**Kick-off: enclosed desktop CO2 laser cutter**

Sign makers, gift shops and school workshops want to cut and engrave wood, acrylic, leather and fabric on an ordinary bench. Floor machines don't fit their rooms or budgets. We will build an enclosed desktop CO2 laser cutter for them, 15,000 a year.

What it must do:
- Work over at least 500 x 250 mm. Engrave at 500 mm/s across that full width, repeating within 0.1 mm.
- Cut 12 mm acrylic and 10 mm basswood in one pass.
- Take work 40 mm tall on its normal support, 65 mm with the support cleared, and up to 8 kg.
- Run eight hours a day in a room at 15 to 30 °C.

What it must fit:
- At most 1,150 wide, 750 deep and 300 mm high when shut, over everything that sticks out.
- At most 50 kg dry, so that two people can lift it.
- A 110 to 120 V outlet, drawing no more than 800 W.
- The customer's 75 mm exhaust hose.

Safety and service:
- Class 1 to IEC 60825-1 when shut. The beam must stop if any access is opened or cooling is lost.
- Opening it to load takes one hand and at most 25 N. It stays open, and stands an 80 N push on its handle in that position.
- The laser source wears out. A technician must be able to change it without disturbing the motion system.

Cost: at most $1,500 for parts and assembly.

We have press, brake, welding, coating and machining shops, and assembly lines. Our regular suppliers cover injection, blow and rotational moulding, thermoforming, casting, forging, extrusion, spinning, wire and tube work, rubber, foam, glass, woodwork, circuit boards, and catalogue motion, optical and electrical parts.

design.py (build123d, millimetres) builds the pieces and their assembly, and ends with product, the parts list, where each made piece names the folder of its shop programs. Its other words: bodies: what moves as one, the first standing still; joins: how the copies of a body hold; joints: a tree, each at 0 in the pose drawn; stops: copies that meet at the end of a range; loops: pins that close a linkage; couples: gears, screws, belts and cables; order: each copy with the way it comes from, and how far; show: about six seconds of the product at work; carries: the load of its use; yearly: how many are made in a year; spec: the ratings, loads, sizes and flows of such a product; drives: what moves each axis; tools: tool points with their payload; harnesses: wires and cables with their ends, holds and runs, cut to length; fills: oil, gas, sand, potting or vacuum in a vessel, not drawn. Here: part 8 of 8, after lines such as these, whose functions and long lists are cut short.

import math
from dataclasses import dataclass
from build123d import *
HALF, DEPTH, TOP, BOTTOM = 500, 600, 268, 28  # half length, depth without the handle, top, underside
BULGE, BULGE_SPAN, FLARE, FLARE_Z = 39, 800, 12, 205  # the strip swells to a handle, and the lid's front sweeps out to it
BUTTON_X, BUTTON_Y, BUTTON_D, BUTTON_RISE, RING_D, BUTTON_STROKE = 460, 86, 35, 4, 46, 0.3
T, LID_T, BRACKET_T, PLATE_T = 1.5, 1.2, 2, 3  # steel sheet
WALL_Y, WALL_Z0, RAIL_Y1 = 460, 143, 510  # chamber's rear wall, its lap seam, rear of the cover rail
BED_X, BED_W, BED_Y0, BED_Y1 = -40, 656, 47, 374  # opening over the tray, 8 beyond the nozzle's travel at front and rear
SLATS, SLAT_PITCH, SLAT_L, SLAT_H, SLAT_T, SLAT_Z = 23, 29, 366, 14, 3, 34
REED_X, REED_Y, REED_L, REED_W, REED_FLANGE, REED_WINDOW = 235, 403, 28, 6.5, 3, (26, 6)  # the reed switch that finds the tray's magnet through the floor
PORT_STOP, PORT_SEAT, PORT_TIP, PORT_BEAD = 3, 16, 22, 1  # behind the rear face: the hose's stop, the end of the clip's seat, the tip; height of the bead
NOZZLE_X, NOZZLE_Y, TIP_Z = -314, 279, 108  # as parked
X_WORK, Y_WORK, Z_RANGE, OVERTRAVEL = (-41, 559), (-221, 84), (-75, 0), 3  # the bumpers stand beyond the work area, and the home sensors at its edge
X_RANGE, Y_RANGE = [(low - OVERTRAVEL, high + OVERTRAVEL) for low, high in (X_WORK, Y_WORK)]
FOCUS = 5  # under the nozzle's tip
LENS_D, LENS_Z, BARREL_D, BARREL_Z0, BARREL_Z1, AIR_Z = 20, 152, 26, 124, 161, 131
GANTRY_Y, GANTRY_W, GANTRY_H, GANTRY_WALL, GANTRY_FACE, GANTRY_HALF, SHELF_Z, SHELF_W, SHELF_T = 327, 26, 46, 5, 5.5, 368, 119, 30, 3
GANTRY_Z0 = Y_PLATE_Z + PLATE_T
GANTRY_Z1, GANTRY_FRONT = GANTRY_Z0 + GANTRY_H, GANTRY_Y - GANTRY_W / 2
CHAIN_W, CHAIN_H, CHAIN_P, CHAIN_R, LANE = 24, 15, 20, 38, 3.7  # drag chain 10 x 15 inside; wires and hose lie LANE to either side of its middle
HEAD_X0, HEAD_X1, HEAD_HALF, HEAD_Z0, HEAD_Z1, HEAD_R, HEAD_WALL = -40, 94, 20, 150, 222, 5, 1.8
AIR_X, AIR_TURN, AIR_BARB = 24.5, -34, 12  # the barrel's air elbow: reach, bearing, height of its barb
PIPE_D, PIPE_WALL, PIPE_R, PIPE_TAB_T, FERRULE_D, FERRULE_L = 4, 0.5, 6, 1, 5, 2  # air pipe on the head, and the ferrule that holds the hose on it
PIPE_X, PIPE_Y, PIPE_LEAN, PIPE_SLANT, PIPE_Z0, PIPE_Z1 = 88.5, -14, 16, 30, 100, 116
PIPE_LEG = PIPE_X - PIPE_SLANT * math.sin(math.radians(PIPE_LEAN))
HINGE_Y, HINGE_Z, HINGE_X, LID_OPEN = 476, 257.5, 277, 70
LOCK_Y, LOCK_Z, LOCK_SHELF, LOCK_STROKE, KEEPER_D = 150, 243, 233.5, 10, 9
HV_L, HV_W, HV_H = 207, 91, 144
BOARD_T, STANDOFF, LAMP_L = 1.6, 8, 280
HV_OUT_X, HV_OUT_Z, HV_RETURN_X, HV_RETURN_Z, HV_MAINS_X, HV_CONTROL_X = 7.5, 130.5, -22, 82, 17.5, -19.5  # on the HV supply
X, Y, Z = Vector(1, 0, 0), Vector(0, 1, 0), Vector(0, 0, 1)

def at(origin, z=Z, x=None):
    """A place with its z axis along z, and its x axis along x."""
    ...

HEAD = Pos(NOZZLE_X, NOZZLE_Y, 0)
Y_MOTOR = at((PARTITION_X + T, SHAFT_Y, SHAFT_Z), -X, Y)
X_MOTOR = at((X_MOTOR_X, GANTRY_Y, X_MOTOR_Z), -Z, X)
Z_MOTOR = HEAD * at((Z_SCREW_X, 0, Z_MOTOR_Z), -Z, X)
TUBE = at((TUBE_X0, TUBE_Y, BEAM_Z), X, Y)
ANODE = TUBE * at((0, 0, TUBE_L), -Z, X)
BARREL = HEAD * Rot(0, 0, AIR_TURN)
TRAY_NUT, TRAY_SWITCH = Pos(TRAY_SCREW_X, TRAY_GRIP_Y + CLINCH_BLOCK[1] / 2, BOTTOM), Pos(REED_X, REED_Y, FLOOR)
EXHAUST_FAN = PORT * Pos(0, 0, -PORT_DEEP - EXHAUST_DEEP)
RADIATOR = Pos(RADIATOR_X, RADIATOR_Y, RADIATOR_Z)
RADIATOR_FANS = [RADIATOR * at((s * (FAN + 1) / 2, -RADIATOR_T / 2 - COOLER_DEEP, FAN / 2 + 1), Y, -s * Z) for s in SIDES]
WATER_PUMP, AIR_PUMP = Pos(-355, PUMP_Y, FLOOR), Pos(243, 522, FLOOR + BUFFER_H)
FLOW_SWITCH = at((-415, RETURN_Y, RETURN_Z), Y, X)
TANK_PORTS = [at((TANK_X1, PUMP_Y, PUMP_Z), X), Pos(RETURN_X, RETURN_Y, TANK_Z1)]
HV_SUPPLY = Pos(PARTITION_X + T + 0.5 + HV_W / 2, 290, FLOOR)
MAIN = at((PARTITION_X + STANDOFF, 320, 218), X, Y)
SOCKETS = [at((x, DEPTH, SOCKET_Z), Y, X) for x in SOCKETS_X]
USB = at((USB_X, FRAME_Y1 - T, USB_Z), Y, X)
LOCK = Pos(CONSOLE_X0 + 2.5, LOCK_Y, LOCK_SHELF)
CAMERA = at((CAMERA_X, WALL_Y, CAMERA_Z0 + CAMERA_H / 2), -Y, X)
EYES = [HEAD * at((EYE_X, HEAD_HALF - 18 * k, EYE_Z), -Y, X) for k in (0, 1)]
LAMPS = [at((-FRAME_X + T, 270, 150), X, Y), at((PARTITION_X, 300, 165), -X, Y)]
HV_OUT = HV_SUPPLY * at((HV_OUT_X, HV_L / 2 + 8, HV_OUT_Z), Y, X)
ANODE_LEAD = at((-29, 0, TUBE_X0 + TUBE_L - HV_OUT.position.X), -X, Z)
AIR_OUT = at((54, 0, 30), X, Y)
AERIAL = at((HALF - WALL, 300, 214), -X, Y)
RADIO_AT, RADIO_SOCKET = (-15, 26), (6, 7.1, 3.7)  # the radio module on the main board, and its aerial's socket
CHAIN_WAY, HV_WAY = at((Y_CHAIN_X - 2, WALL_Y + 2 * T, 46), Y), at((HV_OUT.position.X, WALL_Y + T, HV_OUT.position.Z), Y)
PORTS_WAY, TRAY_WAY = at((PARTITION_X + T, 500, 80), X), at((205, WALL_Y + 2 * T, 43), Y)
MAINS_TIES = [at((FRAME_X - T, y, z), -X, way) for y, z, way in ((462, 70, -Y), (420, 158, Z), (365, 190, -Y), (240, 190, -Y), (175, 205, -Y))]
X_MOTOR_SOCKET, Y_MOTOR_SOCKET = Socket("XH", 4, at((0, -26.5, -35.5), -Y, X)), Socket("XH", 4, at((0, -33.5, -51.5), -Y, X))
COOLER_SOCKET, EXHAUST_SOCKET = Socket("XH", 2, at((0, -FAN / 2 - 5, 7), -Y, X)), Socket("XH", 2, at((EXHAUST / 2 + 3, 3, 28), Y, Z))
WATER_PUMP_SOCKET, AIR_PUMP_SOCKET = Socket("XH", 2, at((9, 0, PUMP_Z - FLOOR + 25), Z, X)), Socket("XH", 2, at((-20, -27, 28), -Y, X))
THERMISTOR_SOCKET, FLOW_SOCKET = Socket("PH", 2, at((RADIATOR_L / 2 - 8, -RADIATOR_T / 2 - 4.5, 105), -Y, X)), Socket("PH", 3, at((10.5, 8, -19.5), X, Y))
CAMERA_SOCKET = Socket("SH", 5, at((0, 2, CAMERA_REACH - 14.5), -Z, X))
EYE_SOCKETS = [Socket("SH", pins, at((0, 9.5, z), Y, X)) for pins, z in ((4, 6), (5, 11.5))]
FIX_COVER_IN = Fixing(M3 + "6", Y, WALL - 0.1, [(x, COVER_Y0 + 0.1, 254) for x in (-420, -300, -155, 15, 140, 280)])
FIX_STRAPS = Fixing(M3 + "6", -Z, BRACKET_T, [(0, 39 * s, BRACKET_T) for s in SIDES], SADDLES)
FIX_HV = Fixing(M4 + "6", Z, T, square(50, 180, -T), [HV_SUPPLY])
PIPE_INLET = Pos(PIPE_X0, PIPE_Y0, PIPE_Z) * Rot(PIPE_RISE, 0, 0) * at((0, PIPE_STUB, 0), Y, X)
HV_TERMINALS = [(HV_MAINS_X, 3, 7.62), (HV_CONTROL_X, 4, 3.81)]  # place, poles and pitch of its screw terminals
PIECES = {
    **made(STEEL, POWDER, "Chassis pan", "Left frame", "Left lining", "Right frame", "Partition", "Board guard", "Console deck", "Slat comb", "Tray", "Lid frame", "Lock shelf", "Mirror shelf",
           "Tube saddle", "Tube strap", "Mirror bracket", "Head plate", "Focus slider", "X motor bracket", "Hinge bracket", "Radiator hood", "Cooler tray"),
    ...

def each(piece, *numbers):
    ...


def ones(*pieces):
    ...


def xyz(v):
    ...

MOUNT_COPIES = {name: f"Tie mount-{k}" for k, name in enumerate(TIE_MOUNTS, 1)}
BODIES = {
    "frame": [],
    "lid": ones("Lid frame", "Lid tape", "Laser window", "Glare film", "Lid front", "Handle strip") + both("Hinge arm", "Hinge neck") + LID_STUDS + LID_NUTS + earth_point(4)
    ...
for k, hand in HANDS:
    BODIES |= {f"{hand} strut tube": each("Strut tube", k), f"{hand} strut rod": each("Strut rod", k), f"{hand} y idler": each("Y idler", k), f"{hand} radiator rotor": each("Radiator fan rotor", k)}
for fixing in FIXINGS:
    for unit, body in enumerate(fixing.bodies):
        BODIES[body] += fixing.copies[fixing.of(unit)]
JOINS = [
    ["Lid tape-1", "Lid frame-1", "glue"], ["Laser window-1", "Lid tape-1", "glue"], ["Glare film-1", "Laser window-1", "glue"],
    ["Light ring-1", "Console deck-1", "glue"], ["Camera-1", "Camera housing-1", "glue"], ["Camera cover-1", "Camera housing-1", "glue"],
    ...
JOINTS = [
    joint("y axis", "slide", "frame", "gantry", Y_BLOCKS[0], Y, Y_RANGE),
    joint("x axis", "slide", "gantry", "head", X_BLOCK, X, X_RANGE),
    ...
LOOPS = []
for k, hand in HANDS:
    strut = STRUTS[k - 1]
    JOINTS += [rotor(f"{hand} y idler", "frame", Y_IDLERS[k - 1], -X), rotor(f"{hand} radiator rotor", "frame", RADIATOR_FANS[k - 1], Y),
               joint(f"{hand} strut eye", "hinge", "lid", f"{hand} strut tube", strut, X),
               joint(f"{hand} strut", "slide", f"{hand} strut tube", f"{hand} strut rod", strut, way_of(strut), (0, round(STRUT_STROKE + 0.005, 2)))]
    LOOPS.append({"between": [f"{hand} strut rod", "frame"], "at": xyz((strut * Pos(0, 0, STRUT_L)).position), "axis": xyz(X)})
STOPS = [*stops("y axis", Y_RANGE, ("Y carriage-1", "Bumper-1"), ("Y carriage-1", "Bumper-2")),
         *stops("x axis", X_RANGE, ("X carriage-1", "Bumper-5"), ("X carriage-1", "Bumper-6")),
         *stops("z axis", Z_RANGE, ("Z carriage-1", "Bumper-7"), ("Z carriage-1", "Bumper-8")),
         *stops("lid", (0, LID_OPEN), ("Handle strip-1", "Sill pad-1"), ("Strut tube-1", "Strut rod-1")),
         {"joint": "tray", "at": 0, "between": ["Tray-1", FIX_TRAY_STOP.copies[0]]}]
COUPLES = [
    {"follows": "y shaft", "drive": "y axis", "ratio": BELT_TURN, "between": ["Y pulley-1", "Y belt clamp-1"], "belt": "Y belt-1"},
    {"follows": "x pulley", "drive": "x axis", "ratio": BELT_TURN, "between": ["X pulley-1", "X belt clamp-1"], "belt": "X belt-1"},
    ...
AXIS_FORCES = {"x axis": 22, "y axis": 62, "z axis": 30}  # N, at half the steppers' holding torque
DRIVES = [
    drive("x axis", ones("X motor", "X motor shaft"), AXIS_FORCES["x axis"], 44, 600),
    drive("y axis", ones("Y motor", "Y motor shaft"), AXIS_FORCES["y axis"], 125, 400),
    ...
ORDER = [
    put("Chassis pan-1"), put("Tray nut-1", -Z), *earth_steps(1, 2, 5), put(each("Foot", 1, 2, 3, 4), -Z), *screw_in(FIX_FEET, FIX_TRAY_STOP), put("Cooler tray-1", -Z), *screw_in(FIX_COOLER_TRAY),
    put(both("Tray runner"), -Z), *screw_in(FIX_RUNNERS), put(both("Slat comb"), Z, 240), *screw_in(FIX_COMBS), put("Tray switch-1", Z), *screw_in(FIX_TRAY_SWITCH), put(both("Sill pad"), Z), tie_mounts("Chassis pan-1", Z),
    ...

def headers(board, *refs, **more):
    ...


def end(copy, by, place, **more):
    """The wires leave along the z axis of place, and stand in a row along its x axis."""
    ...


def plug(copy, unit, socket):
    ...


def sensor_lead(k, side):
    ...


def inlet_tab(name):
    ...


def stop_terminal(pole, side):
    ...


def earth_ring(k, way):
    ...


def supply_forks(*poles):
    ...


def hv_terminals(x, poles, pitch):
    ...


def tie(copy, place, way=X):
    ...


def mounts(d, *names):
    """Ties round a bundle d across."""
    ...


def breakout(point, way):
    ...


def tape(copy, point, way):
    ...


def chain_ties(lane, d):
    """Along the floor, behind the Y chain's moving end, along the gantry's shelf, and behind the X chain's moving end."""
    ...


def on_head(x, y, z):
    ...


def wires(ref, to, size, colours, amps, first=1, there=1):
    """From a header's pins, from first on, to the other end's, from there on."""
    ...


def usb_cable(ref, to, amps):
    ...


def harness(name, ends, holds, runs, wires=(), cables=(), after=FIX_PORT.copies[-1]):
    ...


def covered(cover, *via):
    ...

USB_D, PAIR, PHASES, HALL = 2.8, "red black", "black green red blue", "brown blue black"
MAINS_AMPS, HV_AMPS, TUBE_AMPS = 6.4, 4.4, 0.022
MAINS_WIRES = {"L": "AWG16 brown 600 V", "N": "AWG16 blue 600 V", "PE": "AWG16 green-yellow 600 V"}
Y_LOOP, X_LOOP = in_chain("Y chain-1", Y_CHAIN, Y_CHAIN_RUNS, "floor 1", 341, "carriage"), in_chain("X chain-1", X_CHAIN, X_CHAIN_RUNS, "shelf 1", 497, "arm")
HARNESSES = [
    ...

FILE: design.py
    harness("Wall earth lead", {"pan": earth_ring(5, Y), "wall": earth_ring(6, -Y)}, {"tape": tape("Upper wall-1", (468, WALL_Y - 1.7, 150), Z)},
            [["pan", 135, [463, 454, 45], [467, 457, 110], "tape", 36, "wall"]], [["PE", "pan.1", "wall.1", MAINS_WIRES["PE"]]]),
    harness("Lid earth lead", {"wall": earth_ring(3, X), "lid": earth_ring(4, X)}, {}, [["wall", 124, [72, 445, 249], [98, 412, 253], [122, 410, 258], "lid"]],
            [["PE", "wall.1", "lid.1", "AWG16 flex green-yellow"]], after=FIX_COVER_IN.copies[-1]),
    harness("Live link", {"inlet": inlet_tab("L"), "stop": stop_terminal(1, 1)}, {}, [["inlet", 70, [444, 540, 105], [441, 532, 131], "stop"]],
            [["L_IN", "inlet.1", "stop.1", MAINS_WIRES["L"], MAINS_AMPS]], after=FIX_HV.copies[-1]),
    harness("Mains", {"L": stop_terminal(1, -1), "N": inlet_tab("N"), "PE": earth_ring(2, Y), "supply": supply_forks(*MAINS_WIRES), "hv": hv_terminals(*HV_TERMINALS[0])},
            {"rear": breakout((469, 492, 54), (0.3, -1, 0.2)), "front": breakout((460, 130, 214), (-0.5, -1, 0.1)),
             **{f"frame {k}": tie("Right frame-1", p * Pos(0, 0, 4)) for k, p in enumerate(MAINS_TIES, 1)}},
            [["L", 53, [446, 516, 58], "rear"], ["N", 75, [450, 536, 66], [461, 515, 55], "rear"], ["PE", 70, [456, 516, 35], [465, 512, 48], "rear"],
             covered("sleeve", "rear", 39, "frame 1", 115, [481, 428, 92], "frame 2", 80, [481, 408, 187], "frame 3", 126, "frame 4", 68, "frame 5", 54, "front"),
             ["front", 110, [452, 100, 216], [436, 81, 226], [412, 81, 224], "supply"], ["front", 90, [462, 160, 212], [455, 188, 198], "hv"]],
            [[net, f"{net}.1", f"supply.{net}", size, MAINS_AMPS * (net != "PE")] for net, size in MAINS_WIRES.items()]
            + [[net, f"supply.{net}", f"hv.{k}", size, HV_AMPS * (net != "PE")] for k, (net, size) in enumerate(MAINS_WIRES.items(), 1)], after=FIX_HV.copies[-1]),
    harness("24 V lead", {"supply": supply_forks("V+", "V-"), **headers("Main", "J1")}, {}, [covered("sleeve", "supply", 130, [414, 128, 222], [430, 185, 216], [432, 212, 211], "J1")],
            [["+24V_IN", "supply.V+", "J1.1", "AWG16 red", 6.5], ["GND", "supply.V-", "J1.2", "AWG16 black", 6.5]], after=FIX_HV.copies[-1]),
    harness("Laser control", {**headers("Main", "J2"), "hv": hv_terminals(*HV_TERMINALS[1])}, {}, [covered("sleeve", "J2", 65, [420, 222, 192], [418, 197, 195], "hv")],
            wires("J2", "hv", "AWG24", "yellow orange black white", 0.02)),
    harness("Anode lead", {"hv": end("HV supply-1", "lead", HV_OUT), "anode": end("Anode boot-1", "screw", ANODE * ANODE_LEAD)}, {},
            [["hv", 115, xyz(HV_WAY.position), "anode"]],
            cables=[{"kind": "1x0.5 red silicone cable 40 kV", "d": 4.6, "from": "hv", "to": "anode", "cores": [["ANODE", "1", "1", "red", TUBE_AMPS]]}], after=FIX_STRAPS.copies[-1]),
    harness("Cathode lead", {"hv": end("HV supply-1", "lead", HV_SUPPLY * at((HV_RETURN_X, HV_L / 2 + 3, HV_RETURN_Z), Y, X)),
                             "cathode": end("Laser tube end-1", "screw", TUBE * at((-13, 0, ANODE_LEAD.position.Z), -X, Z), after=FIX_STRAPS.copies[-1])},
            {"wall": tape("Upper wall-1", (408, WALL_Y + T + 1, 152), (-1, 0, 1)), **mounts(1.8, *[f"return {k}" for k in range(1, 7)])},
            [["hv", 105, [417, 440, 118], [422, 464, 136], "wall", 95, [392, 472, 157], [372, 481, 152], [352, 473, 161], "return 1", 131, "return 2", 131, "return 3", 131, "return 4", 131, "return 5",
              131, "return 6", 95, [-350, 468, 166], [-362, 490, 178], "cathode"]],
            [["CATHODE", "hv.1", "cathode.1", "AWG22 silicone black", TUBE_AMPS]]),
    harness("Rear loom", {**headers("Main", "J6", "J7", "J8", "J9", "J10", "J20"), "air": plug("Air pump-1", AIR_PUMP, AIR_PUMP_SOCKET), "thermistor": plug("Radiator-1", RADIATOR, THERMISTOR_SOCKET),
                          **{f"fan {k}": plug(f"Radiator fan-{k}", p, COOLER_SOCKET) for k, p in enumerate(RADIATOR_FANS, 1)},
                          "camera": plug("Camera-1", CAMERA, CAMERA_SOCKET), "exhaust": plug("Exhaust fan-1", EXHAUST_FAN, EXHAUST_SOCKET),
                          "water": plug("Water pump-1", WATER_PUMP, WATER_PUMP_SOCKET), "flow": plug("Flow switch-1", FLOW_SWITCH, FLOW_SOCKET),
                          "lamp": end("Lamp strip-1", "solder", LAMPS[0] * at((LAMP_L / 2 - 4, 0, 2), Z, Y), pitch=4), "lid": sensor_lead(4, 1),
                          "tray": end("Tray switch-1", "lead", TRAY_SWITCH * at((-REED_L / 2, 0, REED_W / 2), -X, Y))},
            {"board": breakout((429, 444, 229), (0, 1, -0.3)), "to camera": breakout((-30, 469, 204), -X), "to flow": breakout((-368, 470, 206), -X), "cooler": breakout((132, 496, 160), -Z),
             **mounts(8, "rear 1", "rear 2", "rear 3"), **mounts(7, "rear 4"), **mounts(5.5, "rear 5", "rear 6"), **mounts(3.4, "rear 7", "left 1", "left 2", "left 3", "air drop", "exhaust drop", "water drop")},
            [["J6", 70, [426, 404, 248], "board"], ["J7", 90, [426, 380, 247], [433, 415, 240], "board"], ["J8", 36, [422, 428, 236], "board"], ["J9", 45, [424, 420, 236], "board"],
             ["J10", 35, [423, 429, 226], "board"], ["J20", 55, [425, 421, 246], "board"],
             ["board", 90, [424, 462, 223], [404, 476, 222], "rear 1", 123, "rear 2", 111, "rear 3", 136, "rear 4", 31, "to camera", 121, "rear 5", 146, "rear 6", 74, "to flow",
              90, [-386, 472, 220], [-403, 469, 238], "rear 7"],
             covered("sleeve", "rear 7", 95, [-456, 475, 236], [-466, 471, 228], [-467, 450, 229], "left 1", 131, "left 2", 131, "left 3", 75, [-470, 142, 240], [-461, 128, 250], [-468, 116, 256], "lid"),
             ["rear 2", 100, [226, 477, 194], [222, 472, 160], "air drop", 75, [222, 474, 76], "air"], covered("sleeve", "air drop", 170, [212, 474, 85], [205, 477, 52], xyz(TRAY_WAY.position), [205, 415, 34], "tray"),
             ["rear 3", 70, [122, 480, 198], [128, 494, 180], "cooler", 63, [129, 505, 128], "thermistor"], ["cooler", 105, [142, 505, 114], [144, 517, 84], "fan 2"],
             ["to camera", 110, [-52, 484, 212], [-68, 484, 230], xyz(CAMERA.position), "camera"],
             ["rear 5", 95, [-168, 470, 194], [-170, 465, 168], "exhaust drop", 102, [-156, 476, 90], [-146, 505, 80], "fan 1"],
             ["exhaust drop", 180, [-186, 474, 85], [-192, 498, 48], [-207, 536, 46], "exhaust"],  # long enough to unplug the fan outside
             ["rear 6", 115, [-325, 468, 194], [-348, 465, 168], "water drop", 70, [-347, 480, 104], [-346, 502, 97], "water"], ["to flow", 37, "flow"],
             covered("sleeve", "left 1", 108, [-476, 404, 224], [-473, 405, 168], "lamp")],
            [wire for k, (to, amps) in enumerate((("exhaust", 0.96), ("fan 1", 0.29), ("fan 2", 0.29), ("water", 0.42), ("air", 1.05))) for wire in wires("J6", to, "AWG22", PAIR, amps, 2 * k + 1)]
            + wires("J7", "lamp", "AWG22", PAIR, 0.17) + wires("J8", "thermistor", "AWG26", "white black", 0.01) + wires("J8", "tray", "AWG26", "yellow black", 0.02, 3)
            + wires("J9", "lid", "AWG26", HALL, 0.01) + wires("J20", "flow", "AWG26", HALL, 0.01), [usb_cable("J10", "camera", 0.2)]),
    harness("Ports loom", {**headers("Main", "J11", "J19"), **headers("Main", "J12", fitted_in_place=True), "stop in": stop_terminal(-1, 1), "stop out": stop_terminal(-1, -1), "usb": end("USB socket-1", "lead", USB * at((0, 0, -22), -Z, X)),
                           **{f"socket {k}": end(copy, "lead", p * at((0, 0, -9), -Z, X)) for k, (copy, p) in enumerate(zip(ones("Socket", "Five-pin socket"), SOCKETS), 1)}},
            {"board": breakout((414, 442, 210), (-1, 0.4, -0.6)), "to stop": breakout((418, 496, 116), (1, 1, -0.4)), "to usb": breakout((362, 514, 74), (-0.7, 1, -0.1)),
             **mounts(7.4, "ports 1", "ports 2"), "ports 3": mounts(5.3, "ports 3")["ports 3"] | {"after": MOUNT_COPIES["ports 3"]}},
            [["J11", 45, [424, 420, 220], [425, 436, 215], "board"], ["J12", 70, [425, 400, 214], [428, 430, 212], "board"], ["J19", 80, [428, 402, 224], [431, 430, 217], "board"],
             ["board", 48, [401, 445, 194], "ports 1", 57, [400, 447, 134], "ports 2", 115, [405, 488, 112], [408, 499, 88], xyz(PORTS_WAY.position), "to usb",
              105, [336, 550, 76], [322, 570, 92], "ports 3", 60, [278, 566, 95], [266, 574, 95], "socket 2"],
             ["ports 3", 105, [270, 561, 88], [238, 562, 92], [226, 573, 95], "socket 1"], ["to usb", 53, "usb"],
             covered("sleeve", "ports 2", 43, [406, 482, 123], "to stop", 42, [429, 507, 126], [437, 510, 130], "stop in"),
             covered("sleeve", "to stop", 80, [425, 505, 95], [426, 508, 68], [435, 509, 62], "stop out")],
            wires("J12", "socket 1", "AWG22", PHASES, 1) + wires("J12", "socket 2", "AWG22", "red black yellow white", 0.5, 5)
            + [["+24V", "J19.1", "stop in.1", "AWG22 red 600 V", 0.02], ["STOP", "J19.2", "stop out.1", "AWG22 orange 600 V", 0.02]], [usb_cable("J11", "usb", 0.01)], after=FIX_HV.copies[-1]),
    harness("Y loom", {**headers("Main", "J16", "J17", "J18"), "motor": plug("Y motor-1", Y_MOTOR, Y_MOTOR_SOCKET), "home": sensor_lead(2, 1),
                       "lamp": end("Lamp strip-2", "solder", LAMPS[1] * at((LAMP_L / 2, 0, 1.2), X, Y), pitch=4)},
            {**mounts(5, "y axis"), "wall": breakout((397, 438, 122), -X)},
            [["J16", 55, [417, 400, 184], [408, 411, 174], "y axis"], ["J17", 50, [415, 413, 182], [405, 415, 173], "y axis"], ["J18", 60, [417, 425, 192], [408, 419, 175], "y axis"],
             ["y axis", 90, [410, 418, 136], [438, 436, 128], "motor"], ["y axis", 55, [403, 421, 134], [407, 434, 123], "wall", 36, [386, 437, 123], [382, 437, 131], [386, 431, 134], "home"],
             ["wall", 70, [386, 439, 124], [383, 446, 134], [386, 451, 158], "lamp"]],
            wires("J16", "motor", "AWG22", PHASES, 2) + wires("J17", "home", "AWG26", HALL, 0.01) + wires("J18", "lamp", "AWG22", PAIR, 0.17)),
    harness("Lock loom", {**headers("Main", "J4", "J5"), "bolt": end("Lock solenoid-1", "lead", LOCK * at((30, 10, 12), Y, X)), "lid": sensor_lead(5, -1)},
            {**mounts(3.4, "lock"), "wall": breakout((386, LOCK_Y, LOCK_Z), -X)},
            [["J4", 44, [417, 211, 227], [407, 201, 231], "lock"], ["J5", 45, [416, 211, 237], [407, 201, 233], "lock"], ["lock", 60, [403, 162, 239], [399, 151, 243], "wall"],
             ["wall", 50, [378, 160, 245], [366, 171, 246], "bolt"], ["wall", 76, [378, 160, 240], [366, 166, 237], [338, 165, 240], "lid"]],
            wires("J4", "bolt", "AWG22", PAIR, 0.21) + wires("J5", "lid", "AWG26", HALL, 0.01)),
    harness("Panel lead", {**headers("Main", "J3"), **headers("Panel", "J1")}, mounts(3.6, "panel"),
            [covered("sleeve", "J3", 125, [426, 246, 247], [430, 215, 234], [404, 188, 220], "panel", 98, [402, 144, 228], [422, 130, 229], [433, 113, 226], "Panel J1")],
            [["+5V_PANEL>+5V", "J3.1", "Panel J1.1", "AWG26 red", 0.2]] + wires("J3", "Panel J1", "AWG26", "black blue yellow white green", 0.2, 2, 2)),
    harness("Aerial lead", {"radio": end("Main board-1", "U.FL", MAIN * Pos(*RADIO_AT, BOARD_T) * Pos(RADIO_SOCKET), exit=xyz(-Z)), "aerial": end("Aerial-1", "lead", AERIAL * at((20, 0, 0.8), X, Y))}, {},
            [["radio", 132, [414, 314, 228], [450, 330, 217], [486, 339, 214], "aerial"]], cables=[{"kind": "coax 1.13", "d": 1.13, "from": "radio", "to": "aerial"}]),
    harness("Gantry loom", {**headers("Main", "J13", "J14", "J15"), **headers("Head", "J1"), "motor": plug("X motor-1", X_MOTOR, X_MOTOR_SOCKET), "home": sensor_lead(1, 1)},
            {"board": breakout((430, 440, 190), (0, 1, -0.2)), **mounts(7.1, "gantry 1", "gantry 2"), **chain_ties(-LANE, 5.6), "beam": tape("Gantry beam-1", (312, GANTRY_FRONT - 1.5, 110), -X),
             "plate": tape("Right carriage plate-1", (352, GANTRY_Y + 17, GANTRY_Z0 + 2.5), -X), "bracket": tape("X motor bracket-1", (BED_X + GANTRY_HALF + PLATE_T + 2.2, GANTRY_Y + 17, 135), Z)},
            [["J13", 43, [425, 419, 200], "board"], ["J14", 80, [426, 388, 201], [433, 420, 194], "board"], ["J15", 90, [426, 376, 187], [432, 415, 188], "board"],
             ["board", 125, [424, 462, 186], [404, 477, 184], [374, 473, 166], "gantry 1", 41, "gantry 2"],
             covered("braid", "gantry 2", 140, [368, 482, 66], [368, 476, 48], [368.5, 460, 45], "floor 2", 140, "floor 1"),
             Y_LOOP, covered("braid", "carriage", 80, [360, 346, 120], "shelf 4", 111, "shelf 3", 111, "shelf 2", 111, "shelf 1"), X_LOOP,
             covered("braid", "arm", 124, on_head(55, 56, 206), on_head(37, 40, 204), on_head(4, 41, 208), on_head(-10, 28, 211), "Head J1"),
             covered("sleeve", "carriage", 41, [366, 337, 111], "plate", 39, [338, 344, 113], "bracket", 101, [338, 352, 162], [356, 364, 193], [365, 365, 211], "motor"),
             covered("sleeve", "plate", 65, [342, 335, 108], [340, 318, 109], [330, 311, 110], "beam", 54, "home")],
            wires("J13", "Head J1", "AWG26 flex", PHASES, 0.7) + wires("J14", "home", "AWG26 flex", HALL, 0.01) + wires("J15", "motor", "AWG24 flex", PHASES, 1.7),
            [{"kind": "4x0.14 screened chain cable with drain wire", "d": 3.6, "from": "J13", "to": "Head J1",  # keeps the motors' chopping off the range finder's bus
              "cores": [["+5V_HEAD>+5V", "5", "5", "orange", 0.25], ["GND", "6", "6", "grey", 0.25], ["Z_HOME", "7", "7", "white", 0.01], ["HEAD_SDA", "8", "8", "yellow", 0.01], ["HEAD_SCL", "9", "9", "violet", 0.01]]},
             {"kind": "2x0.08 screened twisted chain cable with drain wire", "d": USB_D, "from": "J13", "to": "Head J1",
              "cores": [["GND", "10", "10", "grey", 0], ["EYE_DM", "11", "11", "white", 0.02], ["EYE_DP", "12", "12", "green", 0.02]]}]),
    harness("Focus motor lead", {**headers("Head", "J2"), "motor": end("Z motor-1", "lead", Z_MOTOR * at((-14, 4, -27), -X, Y))}, {}, [["Head J2", 35, "motor"]],
            wires("Head J2", "motor", "AWG26", PHASES, 0.7)),
    harness("Focus home lead", {**headers("Head", "J3"), "home": sensor_lead(3, 1)},
            {f"plate {k}": tape("Head plate-1", on_head(x, HEAD_HALF + BRACKET_T + 1.2, z), (1, 0, -0.3)) for k, (x, z) in enumerate(((32, 186), (74, 171)), 1)},
            [["Head J3", 55, on_head(5, 29, 207), on_head(14, 27, 190), "plate 1", 44, "plate 2", 20, on_head(82, 23, 168), on_head(84, 19, 166.5), "home"]], wires("Head J3", "home", "AWG26", HALL, 0.01)),
    harness("Head camera lead", {**headers("Head", "J4"), "camera": plug("Head camera-1", EYES[0], EYE_SOCKETS[0])}, {}, [covered("twisted", "Head J4", 39, on_head(-22, 9, 190), "camera")],
            wires("Head J4", "camera", "AWG28", "red white green black", 0.2)),
    harness("Range finder lead", {**headers("Head", "J5"), "finder": plug("Range finder-1", EYES[1], EYE_SOCKETS[1])}, {}, [["Head J5", 37, on_head(-22, -10, 190), "finder"]],
            wires("Head J5", "finder", "AWG28", "red black blue yellow grey", 0.04)),
    # air assist, 1.5 bar: pump, both chains, the pipe on the head, and over to the lens barrel
    harness("Air hose", {"pump": end("Air pump-1", "fitting", AIR_PUMP * AIR_OUT), "pipe": end("Air pipe-1", "fitting", HEAD * PIPE_INLET)},
            chain_ties(LANE, 6) | mounts(6, "hose"),
            [["pump", 115, [335, 523, 60], [370, 515, 41], "hose", 105, [375.5, 462, 44], "floor 2", 140, "floor 1"], Y_LOOP,
             ["carriage", 91, [366, 352, 120], "shelf 4", 111, "shelf 3", 111, "shelf 2", 111, "shelf 1"], X_LOOP, ["arm", 44, "pipe"]],
            cables=[{"kind": "black PU hose 6x4", "d": 6, "from": "pump", "to": "pipe"}]),
    harness("Focus hose", {"pipe": end("Air pipe-1", "fitting", HEAD * Pos(PIPE_LEG - 2 * PIPE_R, PIPE_Y, PIPE_Z1)), "elbow": end("Air elbow-1", "fitting", BARREL * Pos(AIR_X, 0, AIR_Z + AIR_BARB))}, {},
            [["pipe", 137, on_head(67, PIPE_Y, 155), on_head(44, PIPE_Y, 176), on_head(22, PIPE_Y, 158), "elbow"]], cables=[{"kind": "white silicone hose 5x3", "d": 5, "from": "pipe", "to": "elbow"}]),
]

Z_ON_SLATS = SLAT_Z + SLAT_H + 6 + FOCUS - TIP_Z  # in focus on a sheet of 6


def fans(turn):
    return {name: turn for name in ("exhaust rotor", "left radiator rotor", "right radiator rotor")}


product = {
    "name": "Desktop CO2 laser cutter",
    "yearly": 15000,
    "pieces": PIECES, "bodies": BODIES, "joins": JOINS, "joints": JOINTS, "stops": STOPS, "loops": LOOPS, "couples": COUPLES, "drives": DRIVES,
    "tools": [{"on": "Nozzle-1", "at": [NOZZLE_X, NOZZLE_Y, TIP_Z - FOCUS], "payload_kg": 0}],  # the focus; the head touches nothing
    "order": ORDER,
    "show": [
        {"move": {"lid": LID_OPEN}, "seconds": 1},
        {"move": {"x axis": X_WORK[0], "y axis": Y_WORK[1], "z axis": Z_ON_SLATS}, "seconds": 0.7},
        {"move": {"x axis": X_WORK[1]}, "seconds": 1, "steady": True},
        {"move": {"y axis": Y_WORK[0]}, "seconds": 0.8, "steady": True},
        {"move": {"x axis": 100, "y axis": 0, "lid": 0}, "seconds": 1},
        {"move": {"lid lock": LOCK_STROKE, "start": BUTTON_STROKE}, "seconds": 0.2},
        {"light": True, "seconds": 0.1},
        {"move": {"x axis": 400, "start": 0, **fans(900)}, "seconds": 0.6, "steady": True},
        {"move": {"y axis": 60, **fans(1350)}, "seconds": 0.3, "steady": True},
        {"move": {"x axis": 0, "y axis": 0, "z axis": 0, **fans(2520)}, "seconds": 0.8},
    ],
    "carries": [{"on": each("Slat", *range(1, SLATS + 1)), "newtons": 100}],
    "fills": [{"in": "Tank-1", "of": "water", "litres": 0.7}],
    # Mains, 110 V 6.4 A: inlet with 10 A fuse and two-pole switch, one contact of the stop button, then both supplies.
    # Earth: studs in the pan for the inlet, the supplies and the upper wall's lead; another lead goes on to the lid. Frames, partition, lower wall, deck, lining and guard have bonded screws.
    # HV supply, 18 kV 22 mA (30 kV to strike): to the tube by the anode and cathode leads; fire, power and protection loop by the laser control lead.
    # Supply, 24 V 6.5 A, to the main board. The stop button's second contact holds the motors' relay; both lid sensors, the flow switch's pulses and the tray switch close the protection loop,
    #   and the lid sensors also break the fire line, by switches of their own.
    #   Gantry loom: X motor 1.7 A, X home sensor, and the head board with Z motor 0.7 A, Z home sensor, head camera and range finder.
    #   Y loom: Y motor 2 A, Y home sensor, right lamp. Lock loom: solenoid 0.2 A, right lid sensor. Panel lead: 5 V 0.2 A for start switch, ring light and display.
    #   Rear loom: exhaust fan 1 A, radiator fans 0.6 A, water pump 0.4 A, air pump 1 A, thermistor, flow switch, tray switch, camera, left lamp, left lid sensor.
    #   Ports loom: stop contact, USB socket, and the accessory sockets: four pins for a motor, five for 24 V and data.
    "harnesses": HARNESSES,
    "spec": {
        "size": [2 * HALF, DEPTH + BULGE + PORT_TIP, TOP], "grams": 48000, "volts": 110, "watts": 700,
        "mates": [["X motor bracket-1", "NEMA 17 mount"], ["Partition-1", "NEMA 23 mount"], ["X rail-1", "mini rail 12"], ["Y rail-1", "mini rail 12"],
                  ["X carriage-1", "mini block 12"], ["Z carriage-1", "mini block 9"], ["Right panel-1", "22 hole"]],
        "loads": [{"in": "Tank-1", "bar": 0.05}],  # vented
        "flows": [{"of": "air", "bar": 1.5, "in": xyz((BARREL * Pos(AIR_X, 0, AIR_Z + AIR_BARB - 1)).position), "out": [NOZZLE_X, NOZZLE_Y, TIP_Z + 1], "bore": 2},  # the pump's pressure against a blocked nozzle
                  {"of": "water", "bar": 0.3, "in": xyz(TANK_PORTS[0].position), "out": xyz(TANK_PORTS[1].position), "bore": 1.2}],  # the gap in the radiator's flat tubes
        "work": [{"drive": name, "by": "motor", "out": name, "travel": span[1] - span[0], "newtons": force, "rated": rated}
                 for (name, rated), span, force in zip(AXIS_FORCES.items(), (X_RANGE, Y_RANGE, Z_RANGE), (6, 24, 2))],  # to speed up at 6.4 m/s2
    },
}
